**Hand-over after the customer visit: robotic pool cleaner**

The customer is a consumer brand that has its products made under contract. It wants a corded robot that cleans the floor, walls and waterline of private pools up to 12 × 6 m. Its buyers are tired of heavy machines that must be turned over to be emptied.

- Volume: 30,000 a year, in several versions told apart by colour at little cost.
- Price: €210 ex works, tooling included.
- Size: within 550 long, 500 wide and 320 mm high when closed, to suit the brand's carton. At most 11 kg dry.
- Cleaning: one pass over a 12 × 6 m floor within an hour. At least 14 m³/h through a clean filter that stops particles down to 100 µm.
- Debris: at least 4 litres, and 2 kg when wet. The owner empties it from above. Whatever opens for this stays open by itself and stands a 10 N shove at its free edge.
- The owner changes whatever scrubs without tools.
- Lifting: by one hand out of the pool, still full of water, 150 N.
- Water: chlorinated or salted, 5 to 45 °C, down to 4 m, IP68. It also stands in the sun.
- Safety: fingers can't reach a turning pump, even with the machine open.
- Supply: the brand's own control box gives 30 V DC and 150 W, and trips above 5 A. Its floating cable is 8 mm thick with three cores: plus, minus and data.

The maker builds garden and household appliances. It has a tool room, sheet-metal and tube shops, machining, plastics presses of all sizes, welding, painting and assembly lines with leak testing. Castings, extrusions, rubber, springs, motors, electronics and textiles come from regular suppliers.

# The design

**Heavy enough to sink, light enough to climb**

The floor is 72 m². With a suction mouth about 250 mm wide, one pass in an hour needs 0.08 m/s without any overlap. I aim for twice that.

Climbing is harder. At 9.5 kg the machine weighs 93 N. I estimate that it displaces 8.9 litres, which carries 87 N, so it sinks with about 6 N. Two foam floats high in the upper body keep it wheels down. The 6 N is a small difference between two large forces: 100 g too much or too little moves it by 1 N.

Something must press it to the wall, and the pump's jet can. First I have to place the pump. Motor, seals, propeller and guards take 200 mm along the shaft. Upright, with 24 mm under the floor, that leaves 96 mm of the 320 for a filter. So I lay the pump at the rear, rising 25 degrees, and slope the filter's underside over it. Louvres in the outlet turn the jet 20 degrees further, to 45. At 14 m³/h, 3.9 kg/s leaves at about 1.6 m/s, which gives 6 N: some 4 N onto the surface and 4 N forward.

**Two motors for wheels and brushes**

Each side needs its own drive for steering. A belt on each side would put all the pressing force on driven rubber. It also needs guides and tension, and it traps grit. The price decides for two driven front wheels, 214 mm across, and two free rear wheels of 184 mm.

The price also rules out a separate brush motor with its seals. Turning at wheel speed, a 110 mm brush would move its tips at 0.09 m/s, slower than the robot travels. Instead, each front wheel carries an internal ring of 90 teeth. One 16-tooth pinion drives it, and a second takes power from it to the brush. The brush turns at 84 rpm, with 0.48 m/s at the tips.

The gearmotors give 0.4 N m at 120 rpm. Stages of 28 to 40 and 16 to 90 make 8 to 1, so a wheel gets 15 rpm, 0.17 m/s and, at 90 per cent, 2.9 N m. Carrying 6 N up a wall takes 0.3 N m a wheel. The rest is for brushes, hair and grit, and the tyres slip long before the motor stalls. In a jam the current limit allows 1.2 N m at the motor. That puts 107 N on a 16-tooth pinion, about 18 MPa at the tooth root over 10 mm of face; in 45 °C water acetal yields at some 50. Module 2 with 0.5 mm of backlash lets sand through.

One moulded guard on each side locates the front axle and both pinions, so their centre distances don't depend on the large chassis. The axles are 10 mm stainless 316. If the full machine is set down on one wheel, 150 N acts 26 mm outside the hole for the axle's cross pin. That gives about 80 MPa beside the 3 mm hole. Even doubled by the notch, it stays under the 200 MPa at which 316 yields.

**One dry room**

Three separately sealed motors would each need a housing and a cable entry, and the board a fourth. I put all of it in one block. It has one gasket under 20 screws, one supply socket, two lip seals on each of three shafts, and O-rings under the six motor screws. At 4 m the water presses on the cover with 0.039 N/mm² × 35,700 mm², or 1,400 N, and this helps the screws to keep the joint closed. The seals are rated at 3 bar against 0.4.

The pump motor takes 102 W and gives 76, so 26 W must leave. A saddle in the cover comes down round its can with a gap pad between them. The pad costs about 1 K. The 2.8 mm plastic wall over 6,450 mm² costs about 45 K. A metal cover would run cooler, but it adds cost and corrosion in salt water, so I rely on the motor's thermal cut-out.

The pump draws 3.4 A and each gearmotor 0.4 A, 4.2 A or 126 W together. With one side jammed at its limit the sum would be 5.2 A, with both 6.2 A, and trip the box. So the controller must throttle the pump to hold the sum at 4.8 A, and stop a side that stays at its limit for a second; the model doesn't have this control yet.

**Dirt in below, out above**

A bag under the floor would be simple, but the machine would have to be turned over. So water and debris enter a 246 × 28 mm slot behind the brushes and rise in a column. They pass a rubber flap into a filter that hangs behind it. Column and filter lift out together by a handle, and a button frees the filter. The filter's side view of 203 cm² times a mean width of 24 cm, less its walls, holds about 4.5 litres.

With the canister out, the propeller would lie open to a hand. A cone of rings with gaps under 4 mm covers its inlet. The outlet slots are under 5 mm wide, and the blades run at least 22 mm behind their outer face.

The lid swings 85 degrees and leans back past centre on two hinge brackets. A rib under it surrounds the rim of the well, so that the pump draws through the slot.

**Materials and tools**

At 30,000 a year every rigid plastic piece is injection moulded. Chassis, block, pump parts and brush cores are glass-filled PP, for stiffness in warm water. Upper body, lid, trim and wheels stand in the sun and are ASA. The column and its cap are ABS and are welded together. Gears and catches are acetal, pinion bushes HDPE, tyres TPU and brush sleeves TPE. Moulding asks for draft everywhere, so journals and their bushes taper alike and keep their clearance. The filter's polyester meshes are die cut and moulded into its frame. Axles are sawn from bar, turned and cross-drilled. The blue handle trim and the blue lid catch are separate pieces, so a version changes colour with two small mouldings.

Motors, seals, screws, socket and plug are bought. The cable enters through a boss moulded onto it, keyed in the chassis behind the handle. It then runs through three slotted ribs, past the canister and over a gear, to the block.

**Assembly and service**

The block is filled, closed and leak-tested, then gets its pump parts. It drops into forks in the chassis that hold the gearmotors' seal bosses and so set the first gear stage. Next come plug, guards, gears, axles and cable, then the upper body with its lid. Brushes, base panel and wheels follow, and the canister goes in last. A brush sleeve is split along one side and buttoned to its core, so the owner peels it off in place. Wheels come off with one screw under a cap.

**Check against the brief**

- Size: met, 482 × 430 × 275 mm.
- Mass: met as drawn, 9.5 kg against 11. Rear drive and stay must fit into the 1.5 kg left, and the floats must then be sized again.
- Lifting: to be tested. Two screws join the upper body to the chassis at the handle and carry only 75 N each, but I haven't worked out the 3 mm shell that the hand pulls on.
- Floor in an hour: to be tested. 0.246 m × 0.167 m/s covers it in 29 minutes, which leaves half the time for overlap and turns.
- Walls and waterline: both missed, and the weakest point. After the jet's push, 2 N of weight hangs on 4 N of pressure. That needs a friction of 0.5 even if the driven wheels carry all of it. But the jet leaves 360 mm behind their axle and 180 mm off the wall, so at 45 degrees its push lands 180 mm behind them. With the rear axle at 282 mm they get about a third, and need a friction of 1.4. A full filter weakens the jet, and each litre above the water adds 10 N. Half a litre already leaves 7 N on 4 N, a friction of 1.75. So the rear wheels must be driven too before tools are cut, and the outlet must narrow: half its area doubles the push at 14 m³/h to some 8 N each way, which leaves 3 N on 8 N over all four wheels, but asks more pressure and current of the pump. Still to be worked out are a drive from each gearmotor to its rear wheel, and a propeller that suits the narrower outlet.
- 14 m³/h: to be tested. A 45 mm pitch at 2,700 rpm gives 22 m³/h without slip; I expect about 16 through the present outlet, and less through a narrower one.
- 100 µm: the mesh meets it; the lip seal at the filter's mouth is to be tested.
- Debris: met, 4.5 litres. 20 N hanging 80 mm behind the column pulls on the filter's latch with only about 8 N.
- Opening: met by calculation for a rearward shove, which puts about 105 N on each arm's screw and 190 N on each bracket's; some 10 mm of thread in ASA or acetal holds well over 500 N. Only its own weight holds the lid open, so the same shove forward shuts it, perhaps on a hand in the well: missed. Before release, a stay between lid and upper body must lock the open lid against 10 N × 0.4 m, or 4 N m, until the owner releases it. It must lock by itself and fold away between lid and canister; its pivots and its room there have to be worked out. The model still lacks this stay, the driven rear wheels and the narrower outlet.
- Scrubbers without tools: to be tested. Nothing is screwed, but fingers must press ten buttons of each sleeve home inside the brush bay.
- IP68 at 4 m: to be tested, once the cover's bending and creep under its 1,400 N are worked out.
- 5 to 45 °C: to be tested. The pump's can may reach 90 °C in the warmest water, and more with the narrower outlet. The motor's supplier must say whether winding and cut-out allow that; if not, the saddle needs a metal wall.
- Chlorine, salt and sun: to be tested. Acetal gears suffer under heavy chlorine dosing. I have to ask the customer for the highest dose; if acetal fails at it, the gears need another plastic.
- Fingers: met at inlet and outlet, where gaps under 4 and 5 mm stop the 12 mm test finger.
- Supply: met in normal running with the present outlet, to be tested with the narrower one; in a jam the controller must hold 4.8 A, and whether it acts before the brand's box trips is to be tested.
- Colour versions: met with the trim and the catch.
- Price: not costed, which must be done before tools are ordered. Shared brush drive, one dry room and moulded gears serve it; driving the rear wheels will add to it.

design.py (build123d, millimetres) builds the pieces and their assembly, and ends with product, the parts list, where each made piece names the folder of its shop programs. Its other words: bodies: what moves as one, the first standing still; joins: how the copies of a body hold; joints: a tree, each at 0 in the pose drawn; after: joints that move first; stops: copies that meet at the end of a range; couples: gears, screws, belts and cables; rolls: how it runs on the floor; springs: their two ends; cables: drawn only; order: each copy with the way it comes from, and how far; show: about six seconds of the product at work; comes_out: pulls right out; along: threaded on before the wire is fixed; bends: pressed aside as the other moves; limbs: a latch, tab or flap that bends as part of its piece; carries: the load of its use; yearly: how many are made in a year; spec: the ratings, loads, sizes and flows of such a product; drives: what moves each axis. Part 1 of 3:

FILE: design.py
"""X across, y to the rear from the front axle, z up."""

import functools
import math
from bisect import bisect

from build123d import *


WALL, DRAFT, LEAST, LAND = 3, 0.8, 0.55, 3  # the usual and the least draft; the straight part of a seat
CUT, KEEP = Mode.SUBTRACT, Mode.INTERSECT
SIDES = (1, -1)
PILOT = {2.9: 2.3, 3.5: 2.8, 4.2: 3.3}  # holes for thread-forming screws
CLEAR = {2.9: 3.2, 3.5: 3.9, 4: 4.5, 4.2: 4.6}


def tan(angle):
    return math.tan(math.radians(angle))


def polar(radius, angle, centre=(0, 0)):
    return centre[0] + radius * math.cos(math.radians(angle)), centre[1] + radius * math.sin(math.radians(angle))


# Wheels. What turns about a cross shaft is built along its own z, which is the distance from the robot's middle.
FRONT_R, REAR_R, WHEELBASE = 107, 92, 282
FRONT_AXLE, REAR_AXLE = (0, FRONT_R), (WHEELBASE, REAR_R)
FRONT_RIM, REAR_RIM = 97.5, 83.5
WHEEL_OUT, DRUM_IN, DRUM_OUT, DRUM_STEP = 215, 174, 210, 2.5
TYRE_IN, REAR_TYRE_IN, TYRE_OUT, TREAD_DEPTH, TREADS, DIMPLES = 172, 169, 213.5, 2.4, 16, 18
STRETCH, DRUM_BARB = 0.005, 0.9  # a tyre is drawn as moulded, so much under its drum, and its crown grows by 0.45 as it goes on; a barb stretches its edge three times as far
FRONT_SPOKE, REAR_SPOKE = 47.6, 53
HUB_IN, HUB_OUT, HUB_FACE, HUB_ROOM = 173, 199, 212.5, 14
AXLE_D, AXLE_END, AXLE_CHAMFER, CLIP_AT, CLIP_GROOVE = 10, 201, 0.6, 170, (8, 1.1)  # groove for DIN 6799 8
AXLE_THREAD, AXLE_DRILL = (5, 0.8, 13), (4.2, 16.5)  # M5 in each end: size, pitch and depth
AXLE_PIN, AXLE_PIN_AT = (3, 24), 167  # lies in a slot, and holds the axle while a wheel's screw is turned
HUB_MIDDLE = (HUB_IN + HUB_OUT) / 2
BUSH_D, BUSH_FLANGE, BUSH_LENGTH, HUB_COLLAR = 14, 1.5, 9, (12.6, 3)  # water-lubricated; the collar's bore and width
BUSH_BARB = BUSH_FLANGE + HUB_MIDDLE - HUB_IN + HUB_COLLAR[1] / 2 + 0.2

# Gearing: 28 to 40 and 16 to 90, 8 to 1 in all
MODULE, BACKLASH = 2, 0.5
DRIVE_TEETH, IDLER_TEETH, PINION_TEETH, RING_TEETH = 28, 40, 16, 90
PINION_REACH = MODULE * (RING_TEETH - PINION_TEETH) / 2
BRUSH_ANGLE, IDLER_ANGLE, MOTOR_ANGLE = -134.5, -15, -10
BRUSH_AT, IDLER_AT = polar(PINION_REACH, BRUSH_ANGLE, FRONT_AXLE), polar(PINION_REACH, IDLER_ANGLE, FRONT_AXLE)
MOTOR_AT = polar(MODULE * (DRIVE_TEETH + IDLER_TEETH) / 2, MOTOR_ANGLE, IDLER_AT)
GEAR_IN, GEAR_OUT = 137, 149
HEX_AF, HEX_END, HEX_ROOT, JOURNAL_D, PINION_IN, PINION_OUT = 13, 135, 143.5, 16, 172.4, 185
RING_IN, RING_WEB, RING_SCREW_R, RING_SEAT, RING_POST_D = 173.5, 190.5, 68, 192.5, 7.8
GUARD_R, GUARD_IN, GUARD_WALL, SPIGOT_IN, SPIGOT_D, SLEEVE_D, AXLE_SPIGOT_D = 100, 166, 2.5, 150, 25, 20, 15
GUARD_RIM, BEAD_AT, AXLE_PLAY = TYRE_IN - 2, SPIGOT_IN - 0.2, 0.25
GUARD_ANGLE = (BRUSH_ANGLE + IDLER_ANGLE) / 2
GUARD_SCREWS = [(60, 0), (42, 85), (42, -85)]  # radius and angle from the guard's line of symmetry

# Brushes. With the tyres stretched on, each blade is 0.3 too long for the floor, and 0.7 with the bearings' play; the floor bends it back with about 1 N.
BRUSH_R, BRUSH_ROOT, BRUSH_IN, BRUSH_OUT, BLADES, PADDLES = 55, 33, 6, 142, 18, 5
BLADE, NOTCH_SHIFT = (1.7, 1), 2.5  # thickness at root and tip; from blade to blade the notches move along by so much
CORE_R, CORE_WALL, CORE_FLANGE = 30.5, 2.2, 2
SLEEVE_IN, SLEEVE_OUT, SLEEVE_SEAM = BRUSH_IN + CORE_FLANGE + 0.2, BRUSH_OUT - CORE_FLANGE - 0.2, 1
STUD, STUD_FROM_SEAM, STUD_ROWS = (4, 5, 3.5), 4.5, (22, 48, 74, 100, 126)  # shank, barb and the shank's length
SUPPORT_R, SUPPORT_SCREW = 47, (11, -21, 145)
JOURNAL_SLOT = 12  # at the top and the bottom of each journal: the cores flood and drain through them

# Chassis: half the plan at its waist, and the floor seen from the side
WAIST, ROOF, SEAM, FLOOR, PANEL_SEAT = 120, 155, 88, 24, 27
TUB = [(0, -103, 700), (95, -97, 200), (158, -75, 16), (158, 120, 900), (155, 352, 16)]
KEEL = [(-130, 260), (-130, 110), (-76, FLOOR, 22), (80, FLOOR), (84, PANEL_SEAT), (140, PANEL_SEAT), (317, 50, 20), (372, 150), (372, 260)]
TUB_TOP = [(-150, SEAM), (-52, SEAM), (-48, ROOF), (194, ROOF), (262, 214), (325, 214), (347, 201.5), (420, 201.5)]
SEAM_GAP, SEAM_LIP = 0.3, 4.4  # the tub's edge meets the inside of the upper body, so that the pump draws through the slot
ARCH = [(144.5, 0), (141.5, ROOF - WALL, 40)]
BAY = [(-170, -10), (10, -10), (8.5, 76, 40), (-10, 96, 12), (-11.5, 200), (-170, 200)]
SLOT, FLOOR_BOSS = [(123, 19, 3), (123, 47, 3)], (0, 58)
POCKET_HALF, DECK = 122, -37  # the sloping deck under the motor block
PANEL_SCREWS, PANEL_TOP, SCALLOP_SCREW = [(135, 96), (135, 121)], 102.5, (76, 324)
BODY_LUG, HANDLE_SCREW, TRIM_SCREW = (96, 309), (84, -85), (42, -86.3)

# Upper body: at each station round one side, the fender's lip, its root, the shoulder and the edge of the well
HULL = [
    ((0, -102.4, 160), (0, -102, 173), (0, -86, 186), (0, 14, 198)),
    ((50, -100.4, 160), (50, -100, 173), (48, -84, 186), (45, 14, 198)),
    ((95, -95.4, 160), (95, -95, 173), (92, -78, 186), (84, 14, 198)),
    ((133.2, -85.4, 160), (133, -85, 173), (127, -63, 186), (110, 15, 198)),
    ((156.4, -68.3, 159), (156, -68, 172), (148, -46, 187), (125, 18, 198)),
    ((163.4, -38, 156), (163, -38, 170), (158, -20, 191), (130, 26, 199)),
    ((163.4, 10, 147), (163, 10, 160), (160, 15, 198), (131, 40, 202)),
    ((163.4, 52, 137), (163, 52, 150), (160, 52, 207), (131, 60, 211)),
    ((163.4, 85, 130), (163, 85, 142), (159, 85, 223), (130, 87, 229)),
    ((163.6, 145, 126), (163, 143, 138), (155, 140, 232), (125, 140, 237)),
    ((166, 208, 165), (162, 203, 177), (148, 200, 238), (120, 198, 242)),
    ((169, 250, 196), (158, 247, 206), (142, 245, 242), (114, 242, 245)),
    ((173, 289, 208), (150, 286, 218), (135, 285, 244), (109, 280, 247)),
    ((174, 329, 204), (141, 323, 213), (126, 320, 244), (102, 308, 247)),
    ((150, 360, 196), (120, 347, 207), (109, 339, 243), (88, 317, 247)),
    ((76, 367, 195), (62, 351, 206), (58, 343, 243), (48, 321, 247)),
    ((0, 368, 195), (0, 352, 206), (0, 344, 243), (0, 323, 247)),
]
HULL_FOOT = 70
SKIRT = [(-150, SEAM + 0.3), (-47, SEAM + 0.3, 3), (-44, 126, 6), (90, 126, 60), (150, 116, 25), (205, 152, 150), (268, 204, 55), (325, 197.5, 80), (372, 186), (420, 186)]
HOOD = [(108, -80, 4), (131, 20, 4)]
HOOD_TOP = [(-95, 170), (-95, 177), (-28, 206, 90), (30, 215), (30, 170)]
RECESS = [(0, -78, 500), (104, -71, 15), (103, -25, 24), (0, -24.5, 400)]
SCOOP, SCOOP_FROM = 3, 188  # the bevel behind the handle
WELL = [(136.5, 8, 6), (136.5, 24), (140, 27), (140, 57), (135, 62), (131, 170, 900), (109, 324, 12), (0, 330, 900)]
RIM = [(-20, 224), (22, 224), (26, 227), (57, 231), (66, 236, 20), (160, 251, 500), (350, 251)]
KEEPER = (30, 41, -4, 7.7, 219, 223.5)  # x from and to, y from and to, under the ledge that a hook takes, top
HOOK_RAKE, HOOK_REACH = 0.7, 2.2  # ledge and hook rise toward the front, so that a pull on the lid draws the hook in
GUIDE_X, GUIDES = 128.6, [(22, 137.8, 224), (63.5, 136.2, 233)]  # ribs that lead the canister into the well: y, where they root, top
VENT, BODY_VENTS, LID_VENTS = (4, 8), [(30, 338.5), (105.5, 331)], [(12, 323)]  # slots at the highest points, which let the air out
CABLE_AT, CABLE_D, BOSS_R, BOSS_NECK, CABLE_CLIP = (-60, -24.5, 170.5), 8, 15, 10, (145, 176, 126)
BOSS_GROOVE, BOSS_KEY, LEAD_ENDS = (-3.5, 1), 3, (-8, 16)
FRONT_CLIP, SIDE_CLIP, CLIP_SLOT = (-102, 2, 147), (-144, 21, 148), CABLE_D + 0.6  # where the cable lies in two slotted ribs, before and after it rounds the canister

# Lid, shut: y, half width, top of the skirt, crease (x, z), edge of the raised panel (x, z), crown
LID = [
    (-68, 100, 186, 70, 191, 36, 192, 198),
    (-58, 121, 194, 86, 202, 40, 204, 210),
    (-42, 141, 199, 100, 212, 44, 216, 223),
    (-15, 157, 205, 109, 226, 47, 231, 238),
    (25, 162, 216, 111, 242, 49, 246, 253),
    (75, 162, 230, 109, 254, 52, 257, 264),
    (135, 158, 240, 106, 263, 56, 264, 271),
    (210, 149, 247, 101, 268, 60, 268, 275),
    (280, 139, 252, 97, 269, 65, 268, 275),
    (325, 131, 253, 93, 265, 67, 264, 271),
    (345, 122, 247, 88, 256, 66, 255, 261),
    (356, 108, 236, 80, 243, 62, 242, 248),
]
LID_WALL, LID_FOOT, LID_STEP, LID_OPEN = 2.8, 176, 4.2, 85
LID_PADS, HORN_RIB = [(80, 132), (102, 131)], (118, -52)
LID_EDGE = [(-120, 194), (-40, 194, 200), (54, 212, 5), (70, 226, 10), (150, 238, 500), (290, 250, 300), (420, 250)]
LID_NOTCH = [(112, -90), (99, -7, 18), (40, -5, 30), (24, -12.5, 20)]
LID_RIB = (3.85, 5.1)  # its faces, out from the well: it goes round the rim with 0.7 of play
HOLD_DOWN = (100, 24, 232.2)  # pads that keep the canister on its seat
LID_RIB_EDGE = [(-20, 214), (56, 214), (70, 229), (140, 240), (290, 247.5), (420, 247.5)]
HINGE_AT, HINGE_X, HINGE_FLOOR, HINGE_HALF, ARM_HALF, ARM_HUB, HINGE_PIN = (335, 221), 88.5, 205, 10.5, 7.4, 6.5, 4
ARM_PAD, ARM_SCREW_Y, ARM_PEG_Y, ARM_HEEL_Y, BRACKET_SCREW_Y = 255, 272, 263, 289, 334
CATCH_AT, CATCH_TURN, CATCH_PLATE, TRUNNION_D, SADDLE_X = (9, 231), 13, 3, 3.6, 44
CATCH_SPRING, CATCH_SPRING_SEAT, PIVOT_SCREW, PIVOT_CAP = (-34, 16), 243, (53, CATCH_AT[0]), 3.6
THUMB, THUMB_SIDE = [(21, -9, 3), (21, 6, 3)], [(-11.5, 223), (-5.8, 247, 2.5), (8, 247), (8, 223)]  # level, and ahead of the pivot

# Canister
COLUMN, COLUMN_TOP, CAN_WALL = [(127.5, 14, 4.5), (127.5, 52, 4.5)], 226, 2.4
MOUTH = 53
FILTER_SIDE = [(MOUTH, 36), (81, 38), (85, 96), (288, 191), (288, 204.5), (88, 224), (MOUTH, 225.5)]  # its outline, seen from the side
FILTER_PLAN = [(125.3, 36), (124.4, 88), (121, 165), (96, 305)]
MESH, MESH_LAP, FILTER_RIB = 0.4, 3, 62
PORT, FLAP_PEGS, FLAP_PEG_Z = (108, 150, 198), (-90, -30, 30, 90), 205
FLAP_PEG = (3.6, 6, 1.2)  # shank, and the size and thickness of its staked head
CAP_SIDE = [(21, 220), (21.5, 231, 2.6), (52, 235.5, 3), (57, 233.5), (61, 237.5, 3), (78.4, 237, 3), (78.6, 220)]
CAP_HALF, CAP_WALL, CAP_BOSS_R, CAP_TOP, CAP_SPINE, CAP_SLIT = 127, 2.2, 24, 239, 23, 30
WELD_RIBS, WELD_SPAN = [s * x for x in (50, 61, 72, 100) for s in SIDES], (22.5, 48)
BUTTON_Y, BUTTON_R, BUTTON_TRAVEL, BUTTON_ROOF = 37.5, 16, 4, 239.5
HANDLE_FROM, HANDLE_RISE, HANDLE_DEPTH, HANDLE_OUTER, HANDLE_INNER, HANDLE_WEB = (76, 236), 18, 9, (74, 68), (48, 48), 12
LATCH, LATCH_BRIDGE = (6, 66, 70), (58.5, 232.7, 234.7)  # the hook's half width and its y from and to; the bridge on the filter that it takes: front, underside, top
CHEEK = (LATCH[0] + 0.1, 1.8, BUTTON_Y + BUTTON_R + 1, LATCH_BRIDGE[0] - 0.5)  # inner face, thickness, y from and to

# Motor block, in its own frame: y along the pump's axis, from the axis of the two gearmotors
PUMP_RISE = 25
BLOCK = Pos(0, *MOTOR_AT) * Rot(PUMP_RISE, 0, 0)
BLOCK_PLAN = [(118, -25, 3), (118, 30, 12), (86, 62, 25), (86, 156, 8)]
BLOCK_WALL, BLOCK_FLOOR, BLOCK_RIM, FLANGE = 3.5, -31.5, 31, (14.2, 4.5)
GROOVE, CORD = (2.2, 6.8, 2.7), 3.5  # from and to, out from the wall's inner face, and depth; the gasket's round cord
# Each cover screw stands SCREW_OFF out from a point of the wall, in the direction given
COVER_SCREWS = [(0, -25, -90), (41.5, -25, -90), (83, -25, -90), (117, -24, -45), (118, 0, 0), (117, 29.5, 22.5), (88, 63, 22.5), (86, 113, 0), (83.5, 153.5, 45), (46.5, 156, 90), (0, 156, 90)]
SCREW_OFF, COVER_BOSS, BLOCK_GATE = 10.2, (8, 13), 20
BLOCK_FEET = [(60, 36), (60, 115)]
GEARMOTOR_FACE, PUMP_FACE, MOTOR_EAR, MOTOR_PILOT, SHAFT_D, SHAFT_FLAT = 116.5, 154.5, 19, 16, 8, 3
GEARMOTOR_LENGTH, GEARMOTOR_D, PUMP_LENGTH, PUMP_D, PUMP_SHAFT, CRADLE_AT = 88, 36, 110, 60, 44, 72
SEAL_D, SEAL_WIDTH, SEAL_SEAT, SEAL_BOSS = 22, 6, 3, 28  # for two pressure lip seals 8 x 22 x 6, with grease between them
SEAL_MOUTH = SEAL_SEAT + 2 * SEAL_WIDTH + 0.8
MOUNT_SEAT, SHOULDER_D, GLAND, O_RING = 6, 5, (7.4, 2), 1.5  # a motor's screw: its shoulder, and the gland for an O-ring 5 x 1.5
HEAT_PAD, SADDLE_FOOT = (56, 144, 1, 70), 9  # from and to along the pump, thickness as squeezed, and degrees to each side
SUPPLY_AT, SOCKET_SHANK, SOCKET_NOSE, PLUG_END = (-96, 90, 10), 8, 12, 25
BOARD_SIZE, BOARD_AT, BOARD_HOLES = (48, 100, 1.6), (-58, 100, -16), (19.5, 45.5)
BOARD_PLUGS = {"supply": (-8, 42, 3.96), "pump": (13, 13, 3.96), "right drive": (-10, -44, 2.5), "left drive": (9, -44, 2.5)}  # pin 1 and pitch
SACHET, SACHET_AT = (10, 40, 62.5), (70, 90)
DUCT_R, DUCT_WALL, DUCT_MOUTH, DUCT_END, DUCT_SLANT, DUCT_LEG, LEG_FOOT = 33, 2.5, 199, 245, 8, (36, -22), 171
LOUVRE, LOUVRE_PITCH, LOUVRE_TURN, LOUVRES = (1.3, 11), 6.4, 20, 9  # thickness and depth; they leave slots of 4.7, and turn the jet up to 45 degrees
CAGE_RINGS, CAGE_RING, CAGE_KEY = 5, (1.3, 2.3), 4  # the inlet guard's rings leave slots under 4
PROP_FROM, PROP_BLADE, PROP_END, PROP_R, PROP_PITCH, PROP_SWEEP, PROP_BLADES = 182, 207, 220, 31.5, 45, 80, 3
# Floats, high in the upper body: the robot sinks wheels down with 6 N, two thirds of it on the driven wheels
FLOAT_BASE = ROOF + 0.1
FLOAT_PEG, FLOAT_PEGS = (3.6, 198), [(147, 105), (138, 215)]  # size and height of the tips; a float is pushed onto two
FLOAT = [(131, 30), (170, 30), (170, 186), (153.4, 190), (152.4, 278), (113, 278)]


# ---------------------------------------------------------------- sketches and plain solids
def both(half):
    """A whole outline from its +x half."""
    return [*half, *((-p[0], *p[1:]) for p in reversed(half) if p[0])]


def oblong(x0, x1, y0, y1, radius=0):
    return [(x0, y0, radius), (x1, y0, radius), (x1, y1, radius), (x0, y1, radius)]


def outline(points, z=0, plane=Plane.XY):
    """A sketch through corners (a, b), or (a, b, radius) where they are rounded."""
    corners = []
    for before, p, after in zip(points[-1:] + points[:-1], points, points[1:] + points[:1]):
        at, radius = Vector(*p[:2], z), p[2] if len(p) > 2 else 0
        a, b = ((Vector(*q[:2], z) - at).normalized() for q in (before, after))
        half = math.acos(max(a.dot(b), -1)) / 2
        reach = radius / math.tan(half)
        corners.append((at + a * reach, at + (a + b).normalized() * (radius / math.sin(half) - radius), at + b * reach) if radius else (at,))
    edges = []
    for corner, after in zip(corners, corners[1:] + corners[:1]):
        edges += [Edge.make_three_point_arc(*corner)] if len(corner) > 1 else []
        edges.append(Edge.make_line(corner[-1], after[0]))
    return Face(Wire(edges)).moved(plane.location)


def grown(points, by):
    """The same corners, set outward by so much."""
    ring = list(zip(points[-1:] + points[:-1], points, points[1:] + points[:1]))
    hand = math.copysign(1, sum(p[0] * q[1] - p[1] * q[0] for _, p, q in ring))
    moved = []
    for before, p, after in ring:
        a, b = (Vector(q[1] - o[1], o[0] - q[0]).normalized() * hand for o, q in ((before, p), (p, after)))
        at = Vector(*p[:2]) + (a + b) * (by / (1 + a.dot(b)))
        radius = p[2] if len(p) > 2 else 0
        moved.append((at.X, at.Y, radius and max(radius + by * math.copysign(1, a.cross(b).Z * hand), 0.3)))
    return moved


def prism(points, z0, z1, draft=DRAFT, grow=0, plane=Plane.XY):
    """An outline at z0, drawn to z1 with its sides leaning in by the draft."""
    start = outline(grown(points, grow), z0, plane)
    if not draft:
        return Solid.extrude(start, plane.z_dir * (z1 - z0))
    end = outline(grown(points, grow - abs(z1 - z0) * tan(draft)), z1, plane)
    return Solid.make_loft([start.outer_wire(), end.outer_wire()], ruled=True)


def across(points, x0=-260, x1=260, grow=0):
    """A side view (y, z), drawn across the robot."""
    return prism(points, x0, x1, 0, grow, Plane.YZ)


def lengthwise(points, y0, y1, draft=0, grow=0):
    """A front view (x, z), drawn along the robot."""
    return prism(points, -y0, -y1, draft, grow, Plane.XZ)


def under(line, lift=0, depth=-60):
    """All that lies below a line of the side view."""
    return across([(line[0][0], depth), *line, (line[-1][0], depth)], grow=lift)


def block(x0, x1, y0, y1, z0, z1):
    return prism(oblong(x0, x1, y0, y1), z0, z1, 0)


def turned(profile):
    """A half section (r, z), revolved about z."""
    return Solid.revolve(outline(profile, plane=Plane.XZ), 360, Axis.Z)


def peg(d, z0, z1, at=(0, 0), draft=0, plane=Plane.XY):
    """A round of diameter d at z0 that narrows toward z1 by the draft."""
    tip = d / 2 - abs(z1 - z0) * tan(draft)
    return turned([(0, z0), (d / 2, z0), (tip, z1), (0, z1)]).moved(plane.location * Pos(*at))


def pilot(screw, mouth, end, at=(0, 0), plane=Plane.XY):
    """The cored hole for a thread-forming screw."""
    return peg(PILOT[screw], mouth, end, at, LEAST, plane)


def seat(d, z0, z1, at=(0, 0), draft=LEAST):
    """A round that is straight at z0, where it grips, and then narrows toward z1."""
    land = z0 + math.copysign(LAND, z1 - z0)
    return turned([(0, z0), (d / 2, z0), (d / 2, land), (d / 2 - abs(z1 - land) * tan(draft), z1), (0, z1)]).moved(Pos(*at))


def lead_in(d, mouth, toward):
    """The chamfer at a bore's mouth."""
    return peg(d + 0.6, mouth, mouth + math.copysign(1, toward - mouth), draft=30)


def hexagon(af):
    return [polar(af / math.sqrt(3), 60 * k) for k in range(6)]


def flatted(z0, z1, draft=0):
    """The bore for a motor's flatted shaft, from its floor to its mouth. Without draft, all of the flat bears."""
    return seat(SHAFT_D + 0.05, z0, z1, draft=-LEAST).cut(prism(oblong(SHAFT_FLAT + 0.03, 9, -9, 9), z0, z1, draft)).fuse(lead_in(SHAFT_D + 0.4, z1, z0))


def gear_outline(teeth, z, thin, ring=False):
    """Involute teeth of 20 degrees, one centred on +x, each thinner by so much; for a ring, the room inside it."""
    pitch = MODULE * teeth / 2
    base = pitch * math.cos(math.radians(20))
    root, tip = (pitch - 0.75 * MODULE, pitch + 1.25 * MODULE) if ring else (pitch - 1.25 * MODULE, pitch + MODULE)

    def half_angle(r):
        pressure = math.acos(min(base / r, 1))
        return 90 / teeth + math.degrees((thin if ring else -thin) / 2 / pitch + tan(20) - math.radians(20) - math.tan(pressure) + pressure)

    radii = [root + (tip - root) * k / 5 for k in range(6)]
    edges = []
    for k in range(teeth):
        middle = 360 * k / teeth
        up, down = ([(*polar(r, middle + way * half_angle(r)), z) for r in radii] for way in (-1, 1))
        edges += [Edge.make_spline(up), Edge.make_line(up[-1], down[-1]), Edge.make_spline(down[::-1])]
        edges.append(Edge.make_line(down[0], (*polar(root, middle + 360 / teeth - half_angle(root)), z)))
    return Wire(edges)


def gear(teeth, z0, z1, ring=False):
    """Teeth that are thickest at z0, with half a degree of draft."""
    lean = abs(z1 - z0) * tan(LEAST)
    start, end = gear_outline(teeth, z0, BACKLASH / 2 - lean / 2, ring), gear_outline(teeth, z1, BACKLASH / 2 + 1.5 * lean, ring)
    size = 1 + (lean if ring else -lean) / (MODULE * teeth / 2)
    end = end.transform_geometry(Matrix([[size, 0, 0, 0], [0, size, 0, 0], [0, 0, 1, 0], [0, 0, 0, 1]]))
    return Solid.make_loft([start, end], ruled=True)


def inward(before, point, after, along):
    """The step from a point of a skin to the same point of a skin 1 mm inside it."""
    a, b = (along.cross(q - p).normalized() for p, q in ((before or point, point if before else after), (point if after else before, after or point)))
    return (a + b) * (-1 / (1 + a.dot(b)))


# ---------------------------------------------------------------- upper body
@functools.cache
def hull(t):
    """The body's sculpted outside, t under its skin."""
    def crown(low, high):
        return Vector(low.X + 0.42 * (high.X - low.X), low.Y + 0.42 * (high.Y - low.Y), low.Z + 0.58 * (high.Z - low.Z))

    def tangent(rows, i, k):
        ends = [rows[j][k] for j in (max(i - 1, 0), min(i + 1, len(rows) - 1))]
        return Vector(1 if i == 0 else -1, 0, 0) if i in (0, len(rows) - 1) else (ends[1] - rows[i][k]).normalized() + (rows[i][k] - ends[0]).normalized()

    given = [[Vector(p) for p in station] for station in HULL]
    rows = []
    for i, (lip, root, shoulder, edge) in enumerate(given):
        out = tangent(given, i, 0).cross(Vector(0, 0, 1)).normalized()
        foot = Vector(lip.X, lip.Y, HULL_FOOT) + out * ((lip.Z - HULL_FOOT) * tan(1))
        rows.append([foot, lip, crown(lip, root), root, crown(root, shoulder), shoulder, edge])
    steps = [0]
    for a, b in zip(given, given[1:]):
        steps.append(steps[-1] + (b[1] - a[1]).length)
    rails = [[row[k] + inward(row[k - 1] if k else None, row[k], row[k + 1] if k < 6 else None, tangent(rows, i, k)) * t for i, row in enumerate(rows)] for k in range(7)]
    rails[0] = [Vector(p.X, p.Y, HULL_FOOT - t) for p in rails[0]]
    rails[1:1] = [[foot + (lip - foot) * (k / 4) for foot, lip in zip(*rails[:2])] for k in (1, 2, 3)]
    rails.append([Vector(0.6 * p.X, 0.6 * p.Y + 66, 262 - t) for p in rails[-1]])
    wires = []
    for rail in rails:
        ways = [Vector(rail[1].X / steps[1], 0, 0), Vector(-rail[-2].X / (steps[-1] - steps[-2]), 0, 0)]
        half = Edge.make_spline(rail, ways, parameters=steps, scale=False)
        wires.append([half, half.mirror(Plane.YZ)])
    faces = [Face(Wire(wires[0])), Face(Wire(wires[-1]))]
    for first, last in ((0, 4), (4, 6), (6, 8), (8, 9), (9, 10)):
        for side in (0, 1):
            faces += Shell.make_loft([Wire([pair[side]]) for pair in wires[first:last + 1]]).faces()
    return Solid(Shell(faces)).fix()


def well(t, z0=ROOF):
    """The room that the canister stands in, t into its wall."""
    return prism(both(WELL), z0, 270, -0.6, t - (200 - z0) * tan(0.6))


def recess(t, z0=ROOF):
    """The opening behind the handle, t into its wall."""
    scooped = [*RECESS[:-1], (0, SCOOP, 200)]
    levels = [(RECESS, z0, t - (SCOOP_FROM - z0) * tan(1)), (RECESS, SCOOP_FROM - t / 2, t), (scooped, 218 - t / 2, t + 2.5)]
    return Solid.make_loft([outline(grown(both(plan), by), z).outer_wire() for plan, z, by in levels], ruled=True)


def hinge_pockets(t):
    return [prism(oblong(s * HINGE_X - HINGE_HALF, s * HINGE_X + HINGE_HALF, 321 + 5 * bool(t), 356), HINGE_FLOOR - t, 270, -0.6, t) for s in SIDES]


def tunnel(radius, y0, y1):
    """An arch about the pump's axis, open downward."""
    arch = lengthwise(both([(radius + 5, -90), (radius, radius, radius - 0.5)]), 150, 330).moved(BLOCK)
    return arch.intersect(across([(y0 - 4, 100), (y1 + 4, 100), (y1, 260), (y0, 260)])).solid()


@functools.cache
def body_form(t, z0=ROOF):
    """Hull and hood, less the recess and the well, t under the skin."""
    with BuildPart() as form:
        add(prism(both(HOOD), 170 - t, 230, 14, 4 - t))
        add(across(HOOD_TOP, grow=-t), mode=KEEP)
        add(hull(t))
        add([recess(t, z0), well(t, z0)], mode=CUT)
        add(hinge_pockets(t), mode=CUT)
    return form.part


def brush_opening():
    return lengthwise(both(ARCH), -130, -55, grow=WALL + 0.2).cut(block(-110, 110, -82, -50, ROOF - 1, 170))


def keeper_window(s):
    """The room under a ledge for a hook of the catch."""
    x0, x1, y0, lip, ledge, _ = KEEPER
    roof = under([(-10, ledge + HOOK_RAKE), (lip - HOOK_REACH - 0.5, ledge + HOOK_RAKE), (lip, ledge), (12, ledge)])
    return prism(oblong(s * x0, s * x1, y0, lip + 0.3), ledge + 1, ROOF - 2, -DRAFT).intersect(roof).solid()


def vents(places, z0, z1):
    return [prism(oblong(x - VENT[0] / 2, x + VENT[0] / 2, y - VENT[1] / 2, y + VENT[1] / 2, 1.8), z0, z1, -2) for x, y in both(places)]


def body_notches():
    # Open downward: for the pump's inlet and outlet, for the cable's boss, and for the cable
    x, y, z = CABLE_AT
    boss = [(x + p[0], *p[1:]) for p in both([(BOSS_NECK + 1.4, ROOF - 5), (BOSS_NECK + 0.1, z + BOSS_NECK + 0.1, BOSS_NECK - 0.2)])]
    cable = [(x - 38, ROOF - 2), (x - 33, 169, 3), (x + 4, 169, 3), (x + 7, ROOF - 2)]
    return [tunnel(DUCT_R + DUCT_WALL + 1, 322, 336), tunnel(DUCT_R + DUCT_WALL + 0.7, 338.5, 400), lengthwise(boss, y - 3, y + 6), lengthwise(cable, 2, 11)]


def make_upper_body():
    x0, x1, y0, _, ledge, top = KEEPER
    with BuildPart() as collar:
        add(prism(both(WELL), 190, 260, 0.6, 3.3))
        add(under(RIM), mode=KEEP)
        add([prism(oblong(s * x0, s * x1, y0, 6), 203, top, grow=2.5) for s in SIDES])
        add(prism(oblong(-x0, x0, y0 - 2.5, y0), 200, top))
        add([prism(oblong(2.6 - x0, x0 - 2.6, -12, 12), ledge - 2, 240, -3), prism(oblong(-x1, x1, y0, 12), ledge + 3, 240, -3)], mode=CUT)
        add([well(0, 180), *hinge_pockets(0)], mode=CUT)
    with BuildPart() as posts:
        with Locations([(s * HANDLE_SCREW[0], HANDLE_SCREW[1]) for s in SIDES]):
            add(peg(8.5, ROOF, 195, draft=-DRAFT))
        # Closes the chassis's notch over the pump's duct
        add(prism(oblong(-47, 47, 347.4, 349.2), 172, 228, -LEAST))
        add([peg(*FLOAT_PEG, 250, at, -DRAFT) for at in both(FLOAT_PEGS)])
        add(hull(WALL / 2), mode=KEEP)
    with BuildPart() as body:
        add(body_form(0, 50))
        add(collar.part)
        add(body_form(WALL), mode=CUT)
        add(under(SKIRT).cut(block(-145, 145, -5, 337, 140, 230)), mode=CUT)
        add(brush_opening(), mode=CUT)
        add(posts.part)
        add([*body_notches(), *vents(BODY_VENTS, 238, 250)], mode=CUT)
        for s in SIDES:
            add(keeper_window(s), mode=CUT)
            for y, root, rib_top in GUIDES:
                add(prism(oblong(s * GUIDE_X, s * root, y - 1.5, y + 1.5), ROOF, rib_top, LEAST).cut(lengthwise([(s * GUIDE_X, rib_top - 8), (s * (GUIDE_X + 4.5), rib_top + 1), (s * GUIDE_X, rib_top + 1)], y - 3, y + 3)))
            # Screw lugs at the foot of the well
            add(prism(oblong(s * (BODY_LUG[0] - 7), s * (BODY_LUG[0] + 16.5), BODY_LUG[1] - 7, 330, 5), ROOF, ROOF + WALL).intersect(well(WALL / 2)))
            add(peg(CLEAR[4.2], ROOF - 1, ROOF + 4, (s * BODY_LUG[0], BODY_LUG[1])), mode=CUT)
            add(pilot(4.2, ROOF, 180, (s * HANDLE_SCREW[0], HANDLE_SCREW[1])), mode=CUT)
            add(peg(9.8, 170, 195, (s * TRIM_SCREW[0], TRIM_SCREW[1]), -DRAFT), mode=CUT)
            add(peg(CLEAR[3.5], HINGE_FLOOR - 5, HINGE_FLOOR + 1, (s * HINGE_X, BRACKET_SCREW_Y)), mode=CUT)
    return body.part


TRIM_FACE, TRIM_PROUD, TRIM_GAP = [(76, ROOF + 1.2, 6), (93, 196)], 2.2, 0.4


def make_handle_trim():
    with BuildPart() as posts:
        with Locations([(s * TRIM_SCREW[0], TRIM_SCREW[1]) for s in SIDES]):
            add(peg(8.4, ROOF, 195, draft=-DRAFT))
        add(hull(-(TRIM_PROUD + TRIM_GAP) / 2), mode=KEEP)
    with BuildPart() as trim:
        add(lengthwise(both(TRIM_FACE), -120, -60))
        add(hull(-TRIM_PROUD), mode=KEEP)
        add(hull(-TRIM_GAP), mode=CUT)
        add(prism(both([(120, -50), (120, -70.5), RECESS[0]]), 170, 200, -2, 0.3), mode=CUT)
        add(posts.part)
        with Locations([(s * TRIM_SCREW[0], TRIM_SCREW[1]) for s in SIDES]):
            add(pilot(4.2, ROOF, 183), mode=CUT)
    return trim.part


# ---------------------------------------------------------------- lid, built shut
def evenly(rows, count):
    """Rows at even steps, on curves through the given ones that never overshoot them."""
    runs = [0]
    for a, b in zip(rows, rows[1:]):
        runs.append(runs[-1] + math.dist((a[0], a[1], a[-1]), (b[0], b[1], b[-1])))
    rates = [[(v - u) / (s1 - s0) for u, v in zip(a, b)] for a, b, s0, s1 in zip(rows, rows[1:], runs, runs[1:])]
    slopes = [rates[0], *([2 * p * q / (p + q) if p * q > 0 else 0 for p, q in zip(a, b)] for a, b in zip(rates, rates[1:])), rates[-1]]
    out = []
    for i in range(count):
        s = runs[-1] * i / (count - 1)
        k = min(bisect(runs, s), len(rates)) - 1
        h = runs[k + 1] - runs[k]
        f = (s - runs[k]) / h
        out.append([(1 + 2 * f) * (1 - f) ** 2 * a + f * (1 - f) ** 2 * h * p + f * f * (3 - 2 * f) * b + f * f * (f - 1) * h * q for a, b, p, q in zip(rows[k], rows[k + 1], slopes[k], slopes[k + 1])])
    return out


@functools.cache
def lid_form(t):
    """The lid's outside, t under its skin."""
    rows = []
    for y, half, skirt, crease_x, crease_z, panel_x, panel_z, top in evenly(LID, 22):
        run, rise = half - crease_x, crease_z - skirt
        points = [(half + (skirt - LID_FOOT) * tan(2), LID_FOOT), (half, skirt), (half - 0.3 * run, skirt + 0.58 * rise), (crease_x, crease_z), (panel_x + LID_STEP, panel_z), (panel_x, panel_z + LID_STEP), (0, top), (-panel_x, panel_z + LID_STEP)]
        rows.append([Vector(x, y, z) for x, z in points])
    sections = []
    for i, row in enumerate(rows):
        right = []
        for k in range(7):
            step = inward(row[k - 1] if k else None, row[k], row[k + 1], rows[min(i + 1, len(rows) - 1)][k] - rows[max(i - 1, 0)][k])
            flat = Vector(step.X, 0, step.Z)
            right.append(row[k] + flat * (t * step.dot(step) / flat.dot(flat)))
        right[0], right[6] = Vector(right[0].X, right[0].Y, LID_FOOT - t), Vector(0, right[6].Y, right[6].Z)
        p = right + [Vector(-v.X, v.Y, v.Z) for v in right[-2::-1]]
        line, arc = Edge.make_line, lambda *three: Edge.make_spline(list(three), parameters=[0, 1, 2])
        sections.append(Wire([line(*p[0:2]), arc(*p[1:4]), line(*p[3:5]), line(*p[4:6]), arc(*p[5:8]), line(*p[7:9]), line(*p[8:10]), arc(*p[9:12]), line(*p[11:13]), line(p[12], p[0])]))
    return Solid.make_loft(sections)


def catch_top(y, turn):
    """The height of the catch's plate at y when it is pressed through so many degrees."""
    return CATCH_AT[1] + CATCH_PLATE / 2 / math.cos(math.radians(turn)) + (y - CATCH_AT[0]) * tan(turn)


def under_lid(x, y):
    """The height of the lid's inner face."""
    return max(at.Z for at, _ in lid_form(LID_WALL).find_intersection_points(Axis((x, y, 0), (0, 0, 1))))


def make_lid():
    y, z = CATCH_AT
    with BuildPart() as ribs:
        add(prism(both(WELL), 205, 280, -LEAST, LID_RIB[1]))
        add([prism(oblong(s * HINGE_X - 12, s * HINGE_X + 12, 330, 344.8), 235, 280, -LEAST) for s in SIDES])
        add(prism(both(WELL), 205, 280, LEAST, LID_RIB[0]), mode=CUT)
        add([prism(oblong(s * HINGE_X - 10.6, s * HINGE_X + 10.6, 315, 343.5), 234, 280, LEAST) for s in SIDES], mode=CUT)
        add([under(LID_RIB_EDGE), prism(oblong(-SADDLE_X - 0.4, SADDLE_X + 0.4, -10, 10), 260, 200, -LEAST)], mode=CUT)
        # At the catch the rib steps back onto the line of the pivots, where the catch's web carries it on down
        add(prism(oblong(-SADDLE_X - 1, SADDLE_X + 1, y - 0.6, y + 0.6), catch_top(y + 0.6, CATCH_TURN) + 0.3, 260, -LEAST))
        for s in SIDES:
            # A tongue closes the hinge's notch
            add(prism(oblong(s * HINGE_X - 9.9, s * HINGE_X + 9.9, 343.5, 344.8), BRACKET_TOP + 1.6, 280, -LEAST))
            add(prism(oblong(s * HOLD_DOWN[0] - 0.9, s * HOLD_DOWN[0] + 0.9, HOLD_DOWN[1], HOLD_DOWN[1] + 3), HOLD_DOWN[2], 260, -1))
            # Rests on the front wall of the well, and a rib in the horn
            add(prism(oblong(s * 99.2, s * 100.8, 2, 11), RIM[0][1], 260, -LEAST))
            add(prism(oblong(s * HORN_RIB[0] - 0.7, s * HORN_RIB[0] + 0.7, HORN_RIB[1] - 6, HORN_RIB[1] + 3), 194.5, 220, -1))
            # Post and peg for a hinge arm, between two pads that take the lid's leverage off its screw
            add([peg(7.6, ARM_PAD, 280, (s * HINGE_X, ARM_SCREW_Y), -DRAFT), prism(oblong(s * HINGE_X - 0.8, s * HINGE_X + 0.8, ARM_PEG_Y, ARM_HEEL_Y), ARM_PAD, 280, -LEAST)])
            add([prism(oblong(s * HINGE_X - 7, s * HINGE_X + 7, pad - 1.1, pad + 1.1), ARM_PAD, 280, -LEAST) for pad in (ARM_PEG_Y, ARM_HEEL_Y)])
            add(peg(2, ARM_PAD + 1, ARM_PAD - 2.4, (s * HINGE_X, ARM_PEG_Y)))
            # Saddle and screw post for a pivot of the catch, and its rest
            add([prism(oblong(s * SADDLE_X, s * (SADDLE_X + 2.2), y - 5.5, y + 5), z, 260, -LEAST), peg(6.4, z, 260, (s * PIVOT_SCREW[0], PIVOT_SCREW[1]), -DRAFT)])
            add(peg(2.4, catch_top(0, 0), 260, (s * 24.5, -4), -DRAFT))
        add(peg(TRUNNION_D + 0.3, -SADDLE_X - 4.5, SADDLE_X + 4.5, CATCH_AT, plane=Plane.YZ), mode=CUT)
        add(prism(oblong(-CATCH_SPRING[0] - 3, -CATCH_SPRING[0] + 3, 16, 18), catch_top(18, CATCH_TURN), 260, -LEAST))
        add([peg(6.6, CATCH_SPRING_SEAT, 260, CATCH_SPRING, -DRAFT), peg(3.6, CATCH_SPRING_SEAT + 1, CATCH_SPRING_SEAT - 3, CATCH_SPRING, 5)])
        add(lid_form(LID_WALL / 2), mode=KEEP)
    with BuildPart() as lid:
        add(lid_form(0))
        add(lid_form(LID_WALL), mode=CUT)
        add(under(LID_EDGE), mode=CUT)
        add(ribs.part)
        add([peg(5, under_lid(*at) + 1, under_lid(*at) - 0.7, at, 5) for at in both(LID_PADS)])
        add([prism(both(LID_NOTCH), 180, 260, -2, -2), prism(both(THUMB), catch_top(0, 0) + 0.5, 260, -1, 0.9), *vents(LID_VENTS, 262, 280)], mode=CUT)
        for s in SIDES:
            add([pilot(3.5, ARM_PAD, ARM_PAD + 11.5, (s * HINGE_X, ARM_SCREW_Y)), pilot(2.9, z, z + 8, (s * PIVOT_SCREW[0], PIVOT_SCREW[1]))], mode=CUT)
    return lid.part


# ---------------------------------------------------------------- wheels
def wheel_face(rim, t):
    """Domed face, rim and drum, t under the skin."""
    drum = rim + DRUM_STEP
    face = [(-20, HUB_FACE), (19, HUB_FACE), (rim / 2, 212, 150), (rim - 15, 206.5, 2), (rim - 8, WHEEL_OUT, 3.2), (rim - 0.2, WHEEL_OUT, 3.2), (rim, DRUM_OUT), (drum, DRUM_OUT), (drum + 0.4, DRUM_IN), (-20, DRUM_IN)]
    return turned([(max(r, 0), z if z > 190 else DRUM_IN - t / 3, c) for r, z, c in grown(face, -t)])


def wheel_form(rim, t):
    """A wheel's outside, with three pockets between the spokes, t under its skin."""
    edge = rim - 17.5
    pocket = [(26, 0, 14), (*polar(edge, -45), 3), (*polar(edge * 1.035, -15), edge * 0.8), (*polar(edge * 1.035, 15), edge * 0.8), (*polar(edge, 45), 3)]
    with BuildPart() as form:
        add(wheel_face(rim, t))
        with PolarLocations(0, 3, 60):
            add(prism(pocket, 205.8 - t, 213.5, -35, t * 0.52), mode=CUT)
        add(peg(2 * (HUB_ROOM + t), HUB_OUT - t, 220, draft=-DRAFT), mode=CUT)
    return form.part


def make_wheel(rim, driven):
    skin, barb = 2.8, rim + DRUM_STEP + 0.4 + DRUM_BARB
    # Hub, ribs and the posts for the ring gear
    with BuildPart() as ribs:
        with PolarLocations(0, 6):
            add(prism([(9, 176), (20, 176), (48, 194), (50, 215), (9, 215)], -2, 2, 0, plane=Plane.XZ).intersect(prism(oblong(0, 60, -1.3, 1.3), 216, 170, LEAST)))
        add(peg(20.6, HUB_OUT, HUB_IN, draft=0.6))
        with PolarLocations(RING_SCREW_R, 3):
            add(peg(RING_POST_D, RING_SEAT, 215, draft=-DRAFT)) if driven else None
        add(wheel_form(rim, skin / 2), mode=KEEP)
    middle, end = (rim + 5) / 2, rim - 21
    lens = [(26, -0.6), (middle, -3.2, 80), (end, -0.6), (end, 0.6), (middle, 3.2, 80), (26, 0.6)]
    with BuildPart() as grooves:
        with PolarLocations(0, 3):
            add(prism(lens, 205, 216, -5))
        add(wheel_face(rim, 1.2), mode=CUT)
    with BuildPart() as wheel:
        add([wheel_form(rim, 0), turned([(rim, DRUM_IN + 5), (barb - DRUM_BARB - 0.2, DRUM_IN + 5), (barb, DRUM_IN + 0.6), (barb, DRUM_IN), (rim, DRUM_IN)])])
        add(wheel_form(rim, skin), mode=CUT)
        add([ribs.part, peg(20, 180, HUB_IN, draft=0.6)])
        for s, mouth in zip(SIDES, (HUB_OUT, HUB_IN)):
            add([seat(BUSH_D, mouth, HUB_MIDDLE + s * HUB_COLLAR[1] / 2), lead_in(BUSH_D, mouth, HUB_MIDDLE), peg(HUB_COLLAR[0], HUB_MIDDLE, mouth)], mode=CUT)
        add(grooves.part, mode=CUT)
        add([block(-2.8, 2.8, s * 11, s * (HUB_ROOM - 0.5), HUB_OUT - skin - 1, HUB_OUT + 1) for s in SIDES], mode=CUT)
        with PolarLocations(RING_SCREW_R, 3):
            add(pilot(3.5, RING_SEAT, 204.8), mode=CUT) if driven else None
    return wheel.part


def make_front_wheel():
    return make_wheel(FRONT_RIM, True)


def make_rear_wheel():
    return make_wheel(REAR_RIM, False)


TYRE_MIDDLE = (TYRE_IN + TYRE_OUT) / 2
TREAD_PLANE = Plane((0, 0, TYRE_MIDDLE), x_dir=(0, 1, 0), z_dir=(1, 0, 0))


def carcass(rim, radius, inner):
    """A tyre without its tread. It is stretched over the drum, up to its lip, and its inner edge closes behind the drum's barb."""
    bore = (rim + DRUM_STEP) * (1 - STRETCH)
    return turned([(bore + 0.45, inner), (radius - 1, inner, 2.5), (radius + 0.1, TYRE_MIDDLE, 100), (radius - 1, TYRE_OUT, 3), (rim + 0.1, TYRE_OUT), (rim + 0.1, DRUM_OUT), (bore, DRUM_OUT)])


def make_front_tyre():
    floor, top = FRONT_R - TREAD_DEPTH, FRONT_R + 2
    with BuildPart() as ring:
        add(peg(21, floor, top, draft=-15, plane=TREAD_PLANE))
        add([peg(18.8, floor - 1, top + 1, draft=15, plane=TREAD_PLANE), prism(oblong(-15, 15, -4.6, 4.6), floor - 1, top + 1, 0, plane=TREAD_PLANE)], mode=CUT)
    with BuildPart() as tyre:
        add(carcass(FRONT_RIM, FRONT_R, TYRE_IN))
        with PolarLocations(0, TREADS):
            add([ring.part, peg(3.5, FRONT_R - 1.2, top, draft=-15, plane=TREAD_PLANE)], mode=CUT)
            add([prism(oblong(-0.6, 0.6, s * 15, s * 24), floor, top, -30, plane=TREAD_PLANE) for s in SIDES], mode=CUT)
        with PolarLocations(0, TREADS, 180 / TREADS):
            add([prism(oblong(-12.5, 12.5, s * 4.8, s * 7), floor - 0.5, top, 0, plane=TREAD_PLANE) for s in SIDES], mode=CUT)
            add(prism(oblong(-17, 17, -0.6, 0.6), FRONT_R - 1.6, top, 0, plane=TREAD_PLANE), mode=CUT)
        for turn in (-3.1, 3.1):
            with PolarLocations(0, TREADS, 180 / TREADS + turn):
                add([prism(oblong(-1.1, 1.1, s * 7.4, s * 24), floor - 0.4, top, -30, plane=TREAD_PLANE) for s in SIDES], mode=CUT)
    return tyre.part

def make_rear_tyre():
    with BuildPart() as tyre:
        add(carcass(REAR_RIM, REAR_R, REAR_TYRE_IN))
        with PolarLocations(0, DIMPLES):
            add(Solid.make_sphere(7, Plane((REAR_R + 4.8, 0, TYRE_MIDDLE))), mode=CUT)
        for turn, sipes in ((-4, [(-7, 7)]), (0, [(-17, -4), (4, 16)]), (4, [(-7, 7)])):
            with PolarLocations(0, DIMPLES, 180 / DIMPLES + turn):
                add([prism(oblong(-0.8, 0.8, *sipe), REAR_R - 1.2, REAR_R + 2, 0, plane=TREAD_PLANE) for sipe in sipes], mode=CUT)
    return tyre.part


def make_hub_cap():
    with BuildPart() as cap:
        add(turned([(0, 210.3), (13.4, 210.3), (13.6, HUB_FACE), (16.2, HUB_FACE), (16, 214.3, 1.2), (11, 214.3, 2), (9.5, 212.9), (0, 212.9)]))
        add(prism([(-8.6, 0, 2), (0, -5.5, 9), (8.6, 0, 2), (0, 5.5, 9)], 212, 214.2, 30, 1))
        for s in SIDES:
            # A leg whose barb takes the wheel's floor from behind, on a ramp that lets go when the cap is prised
            add(across([(s * 11.9, 211), (s * 12.1, 193.5), (s * 13.2, 193.5), (s * 14.05, 195.3), (s * 14.05, 195.8), (s * 13.25, 196.3), (s * 13.25, 211)], -2.5, 2.5))
    return cap.part


def make_ring_gear():
    # Screwed into the front wheel
    with BuildPart() as ring:
        add(turned([(85, RING_IN), (94.8, RING_IN), (95, RING_WEB), (94.9, RING_WEB + WALL), (85, RING_WEB + WALL)]))
        add([gear(RING_TEETH, RING_WEB, RING_IN - 0.5, ring=True), peg(MODULE * RING_TEETH + 2, RING_IN, RING_IN + 2, draft=60)], mode=CUT)
        with PolarLocations(0, 3):
            add(prism([(RING_SCREW_R - 6, -7, 4), (86, -12), (86, 12), (RING_SCREW_R - 6, 7, 4)], RING_WEB, RING_WEB + WALL, 0))
            # The wheel's posts stand in three radial slots, which centre the ring however both shrink
            add(prism(oblong(RING_SCREW_R - 8, RING_SCREW_R + 5.5, -RING_POST_D / 2, RING_POST_D / 2), RING_SEAT, RING_WEB + 4, -5, 0.05), mode=CUT)
            add(peg(CLEAR[3.5], RING_WEB - 1, RING_WEB + 4, (RING_SCREW_R, 0)), mode=CUT)
    return ring.part


def make_wheel_bush():
    """Two barbed fingers hook behind the hub's collar, and the axle then keeps them from bending back."""
    finger, tip = HUB_COLLAR[0] / 2 - 0.05, BUSH_BARB + 2.4
    with BuildPart() as bush:
        add(turned([(0, BUSH_LENGTH - 1), (finger + 0.07, BUSH_LENGTH - 1), (finger - 0.02, BUSH_BARB), (finger + 0.45, BUSH_BARB), (finger + 0.45, BUSH_BARB + 0.5), (finger - 0.15, tip), (0, tip)]))
        add(prism(oblong(-9, 9, -2.2, 2.2), BUSH_LENGTH - 1, tip), mode=KEEP)
        add([peg(19, 0, BUSH_FLANGE), seat(BUSH_D + 0.08, BUSH_FLANGE, BUSH_LENGTH, draft=2)])
        add([peg(AXLE_D + 0.24, 0, tip, draft=-LEAST), lead_in(AXLE_D + 0.4, 0, tip)], mode=CUT)
    return bush.part


def make_axle():
    groove, width = CLIP_GROOVE
    r = AXLE_D / 2
    half = [(0, AXLE_END), (r - AXLE_CHAMFER, AXLE_END), (r, AXLE_END - AXLE_CHAMFER), (r, CLIP_AT + width), (groove / 2, CLIP_AT + width), (groove / 2, CLIP_AT), (r, CLIP_AT)]
    with BuildPart() as axle:
        add(turned(half + [(r, -z) for r, z in reversed(half)]))
        add([peg(d, s * AXLE_END, s * (AXLE_END - depth)) for d, *_, depth in (AXLE_THREAD, AXLE_DRILL) for s in SIDES], mode=CUT)
        add(peg(AXLE_PIN[0], -AXLE_D, AXLE_D, (0, AXLE_PIN_AT), plane=Plane.YZ), mode=CUT)
    return axle.part


PIN_SLOT = oblong(-AXLE_PIN[1] / 2 - 0.4, AXLE_PIN[1] / 2 + 0.4, -AXLE_PIN[0] / 2 - 0.05, AXLE_PIN[0] / 2 + 0.05, 0.4)
PIN_FLOOR = AXLE_PIN_AT - AXLE_PIN[0] / 2 - 0.5


# ---------------------------------------------------------------- gear train
SOCKET_AF, SOCKET_BOSS = HEX_AF + 0.15, HEX_END - 8.5


def make_pinion():
    """Runs in the ring gear; its hexagon takes an intermediate gear or a brush. Hexagon and teeth end in lead-ins."""
    tip = MODULE * (PINION_TEETH / 2 + 1)
    with BuildPart() as pinion:
        add(gear(PINION_TEETH, PINION_IN, PINION_OUT))
        add(turned([(tip - 2.5, PINION_OUT), (tip + 1, PINION_OUT), (tip + 1, PINION_OUT - 2.2)]), mode=CUT)
        add(peg(JOURNAL_D, PINION_IN + 1, HEX_ROOT, draft=LEAST))
        add(prism(hexagon(HEX_AF), HEX_ROOT + 1, HEX_END, LEAST).intersect(prism(hexagon(HEX_AF - 1.2), HEX_END, HEX_ROOT + 1, -30)).solid())
        add(turned([(0, HEX_END + 2), (4.1, HEX_END + 2), (4.2, HEX_ROOT + 2), (5.1, HEX_ROOT + 4), (5.4, PINION_IN + 3), (10.8, PINION_IN + 3), (11, PINION_OUT + 1), (0, PINION_OUT + 1)]), mode=CUT)
        add(peg(CLEAR[3.5], HEX_END - 1, HEX_END + 3), mode=CUT)
    return pinion.part


def socket_hub():
    """The hub that a pinion's hexagon and screw go into."""
    return turned([(0, SOCKET_BOSS), (3.8, SOCKET_BOSS), (3.9, HEX_END - 2.5), (9.5, HEX_END - 2.5), (9.6, GEAR_IN + 1), (9.5, HEX_ROOT - 0.1), (0, HEX_ROOT - 0.1)])


def socket():
    """A groove in its floor clears the pinion's gate."""
    groove = turned([(2.7, HEX_END + 1), (2.9, HEX_END - 0.6), (5.1, HEX_END - 0.6), (5.3, HEX_END + 1)])
    return [prism(hexagon(SOCKET_AF), HEX_ROOT + 1, HEX_END, LEAST), prism(hexagon(SOCKET_AF + 1.5), HEX_ROOT, HEX_ROOT - 1.6, 30), groove, pilot(3.5, HEX_END, SOCKET_BOSS)]


def make_intermediate_gear():
    rim = MODULE * IDLER_TEETH / 2 - 5.3
    with BuildPart() as wheel:
        add(gear(IDLER_TEETH, GEAR_IN, GEAR_OUT))
        add(peg(2 * rim, GEAR_IN + WALL, GEAR_OUT + 1, draft=-DRAFT), mode=CUT)
        add(socket_hub())
        with PolarLocations(0, 6, 30):
            add(prism(oblong(9, rim + 1, -0.9, 0.9), GEAR_IN + 1, HEX_ROOT - 0.5))
        add(socket(), mode=CUT)
    return wheel.part


def make_drive_pinion():
    rim = MODULE * DRIVE_TEETH / 2 - 5.3
    with BuildPart() as wheel:
        add(gear(DRIVE_TEETH, GEAR_IN, GEAR_OUT))
        add(peg(2 * rim, GEAR_IN + WALL, GEAR_OUT + 1, draft=-DRAFT), mode=CUT)
        add([peg(13.6, GEAR_IN + 1, GEAR_OUT, draft=DRAFT), peg(13.6, GEAR_IN + 1, GEAR_IN - 4, draft=DRAFT)])
        add([flatted(GEAR_OUT - 2, GEAR_IN - 4), peg(CLEAR[4], GEAR_IN, GEAR_OUT + 1)], mode=CUT)
    return wheel.part


GUARD_PINIONS = [polar(PINION_REACH, s * (IDLER_ANGLE - GUARD_ANGLE)) for s in SIDES]


def make_gear_guard():
    """Closes the ring gear, and sets the axle and both pinions to each other."""
    face = GUARD_IN + GUARD_WALL
    with BuildPart() as guard:
        add(turned([(0, GUARD_IN), (GUARD_R - 0.5, GUARD_IN, 2), (GUARD_R, GUARD_RIM), (GUARD_R - 2.4, GUARD_RIM), (GUARD_R - 2.8, face), (0, face)]))
        for at, d, top in (*((at, SPIGOT_D, CLIP_AT) for at in GUARD_PINIONS), ((0, 0), AXLE_SPIGOT_D, CLIP_AT - AXLE_PLAY)):
            add([peg(d, GUARD_IN + 1, end, at, LEAST) for end in (SPIGOT_IN, top)])
        add([prism(PIN_SLOT, GUARD_IN + 1, end, LEAST, 2.5) for end in (PIN_FLOOR - GUARD_WALL, CLIP_AT - AXLE_PLAY)])
        add([*(peg(AXLE_D + 0.15, PIN_FLOOR, end, draft=-LEAST) for end in (CLIP_AT, SPIGOT_IN)), prism(PIN_SLOT, PIN_FLOOR, CLIP_AT, -LEAST)], mode=CUT)
        with Locations(GUARD_PINIONS):
            add([seat(SLEEVE_D, CLIP_AT, SPIGOT_IN), lead_in(SLEEVE_D, CLIP_AT, SPIGOT_IN)], mode=CUT)
        with Locations([polar(*screw) for screw in GUARD_SCREWS]):
            add(peg(CLEAR[4.2], GUARD_IN - 1, face + 1), mode=CUT)
    return guard.part


def make_pinion_bush():
    """Its bead snaps out behind the guard's spigot."""
    flange, bead, r = PINION_IN - 0.3, BEAD_AT, SLEEVE_D / 2
    with BuildPart() as bush:
        add([peg(25, CLIP_AT, flange), seat(SLEEVE_D + 0.08, CLIP_AT, HEX_ROOT + 0.4, draft=0.9)])
        add(turned([(0, bead), (r + 0.2, bead), (r + 0.2, bead - 0.5), (r - 0.4, bead - 2.8), (0, bead - 2.8)]))
        add([peg(JOURNAL_D + 0.25, PINION_IN + 1, HEX_ROOT, draft=LEAST), peg(JOURNAL_D + 1.1, flange, flange - 1, draft=45)], mode=CUT)
    return bush.part


# ---------------------------------------------------------------- brushes
def core_bore(z):
    return CORE_R - CORE_WALL - (z - BRUSH_IN) * tan(0.52)


STUDS = [(s * STUD_FROM_SEAM, z) for z in STUD_ROWS for s in SIDES]


def make_brush_core():
    """A spool with two rows of holes, into which the ends of its sleeve are buttoned."""
    rim, floor = CORE_R + CORE_FLANGE, BRUSH_OUT - WALL
    inner, outer = BRUSH_IN + CORE_FLANGE, BRUSH_OUT - CORE_FLANGE
    with BuildPart() as core:
        add(turned([(core_bore(BRUSH_IN) + 0.5, BRUSH_IN), (rim, BRUSH_IN), (rim, inner), (CORE_R, inner), (CORE_R, outer), (rim, outer), (rim, BRUSH_OUT), (0, BRUSH_OUT), (0, floor), (core_bore(floor), floor), (core_bore(BRUSH_IN + 1), BRUSH_IN + 1)]))
        # The flanges thin toward their rims, for draft
        add([turned([(CORE_R, z), (rim + 1, z + s * 0.3), (rim + 1, z - s)]) for z, s in ((inner, -1), (outer, 1))], mode=CUT)
        add(socket_hub())
        add(socket(), mode=CUT)
        add([peg(STUD[0] + 0.1, CORE_R - 6, CORE_R + 1, at, plane=Plane.YZ) for at in STUDS], mode=CUT)
    return core.part


def brush_blade(k):
    """Blade k as it stands on the sleeve, along +x, notched into paddles."""
    # The blades stand radial
    root, tip = BLADE
    paddle = (SLEEVE_OUT - SLEEVE_IN) / PADDLES
    shift = NOTCH_SHIFT * (abs(k - (BLADES - 1) / 2) - BLADES / 4)
    places = [SLEEVE_IN + paddle * n + shift for n in range(PADDLES + 1)]
    notches = [corner for z in places if SLEEVE_IN + 5 < z < SLEEVE_OUT - 5 for corner in ((BRUSH_R, z - 1.3), (BRUSH_ROOT + 3, z - 0.7), (BRUSH_ROOT + 3, z + 0.7), (BRUSH_R, z + 1.3))]
    side = [(BRUSH_ROOT - 1, SLEEVE_IN), (BRUSH_ROOT, SLEEVE_IN), (BRUSH_R, SLEEVE_IN + 0.5), *notches, (BRUSH_R, SLEEVE_OUT - 0.5), (BRUSH_ROOT, SLEEVE_OUT), (BRUSH_ROOT - 1, SLEEVE_OUT)]
    section = [(BRUSH_ROOT - 1, -root / 2), (BRUSH_R, -tip / 2), (BRUSH_R, tip / 2), (BRUSH_ROOT - 1, root / 2)]
    return prism(side, -2, 2, 0, plane=Plane.XZ).intersect(prism(section, BRUSH_IN, BRUSH_OUT, 0)).solid()


def brush_stud(y, z):
    """On the sleeve's back; its barb takes the core's wall from inside."""
    shank, barb, length = STUD
    return turned([(0, 1), (shank / 2, 1), (shank / 2, -length), (barb / 2, -length - 0.3), (1.2, -length - 2.8), (0, -length - 2.8)]).moved(Plane.YZ.location * Pos(y, z, math.sqrt(CORE_R ** 2 - y ** 2)))
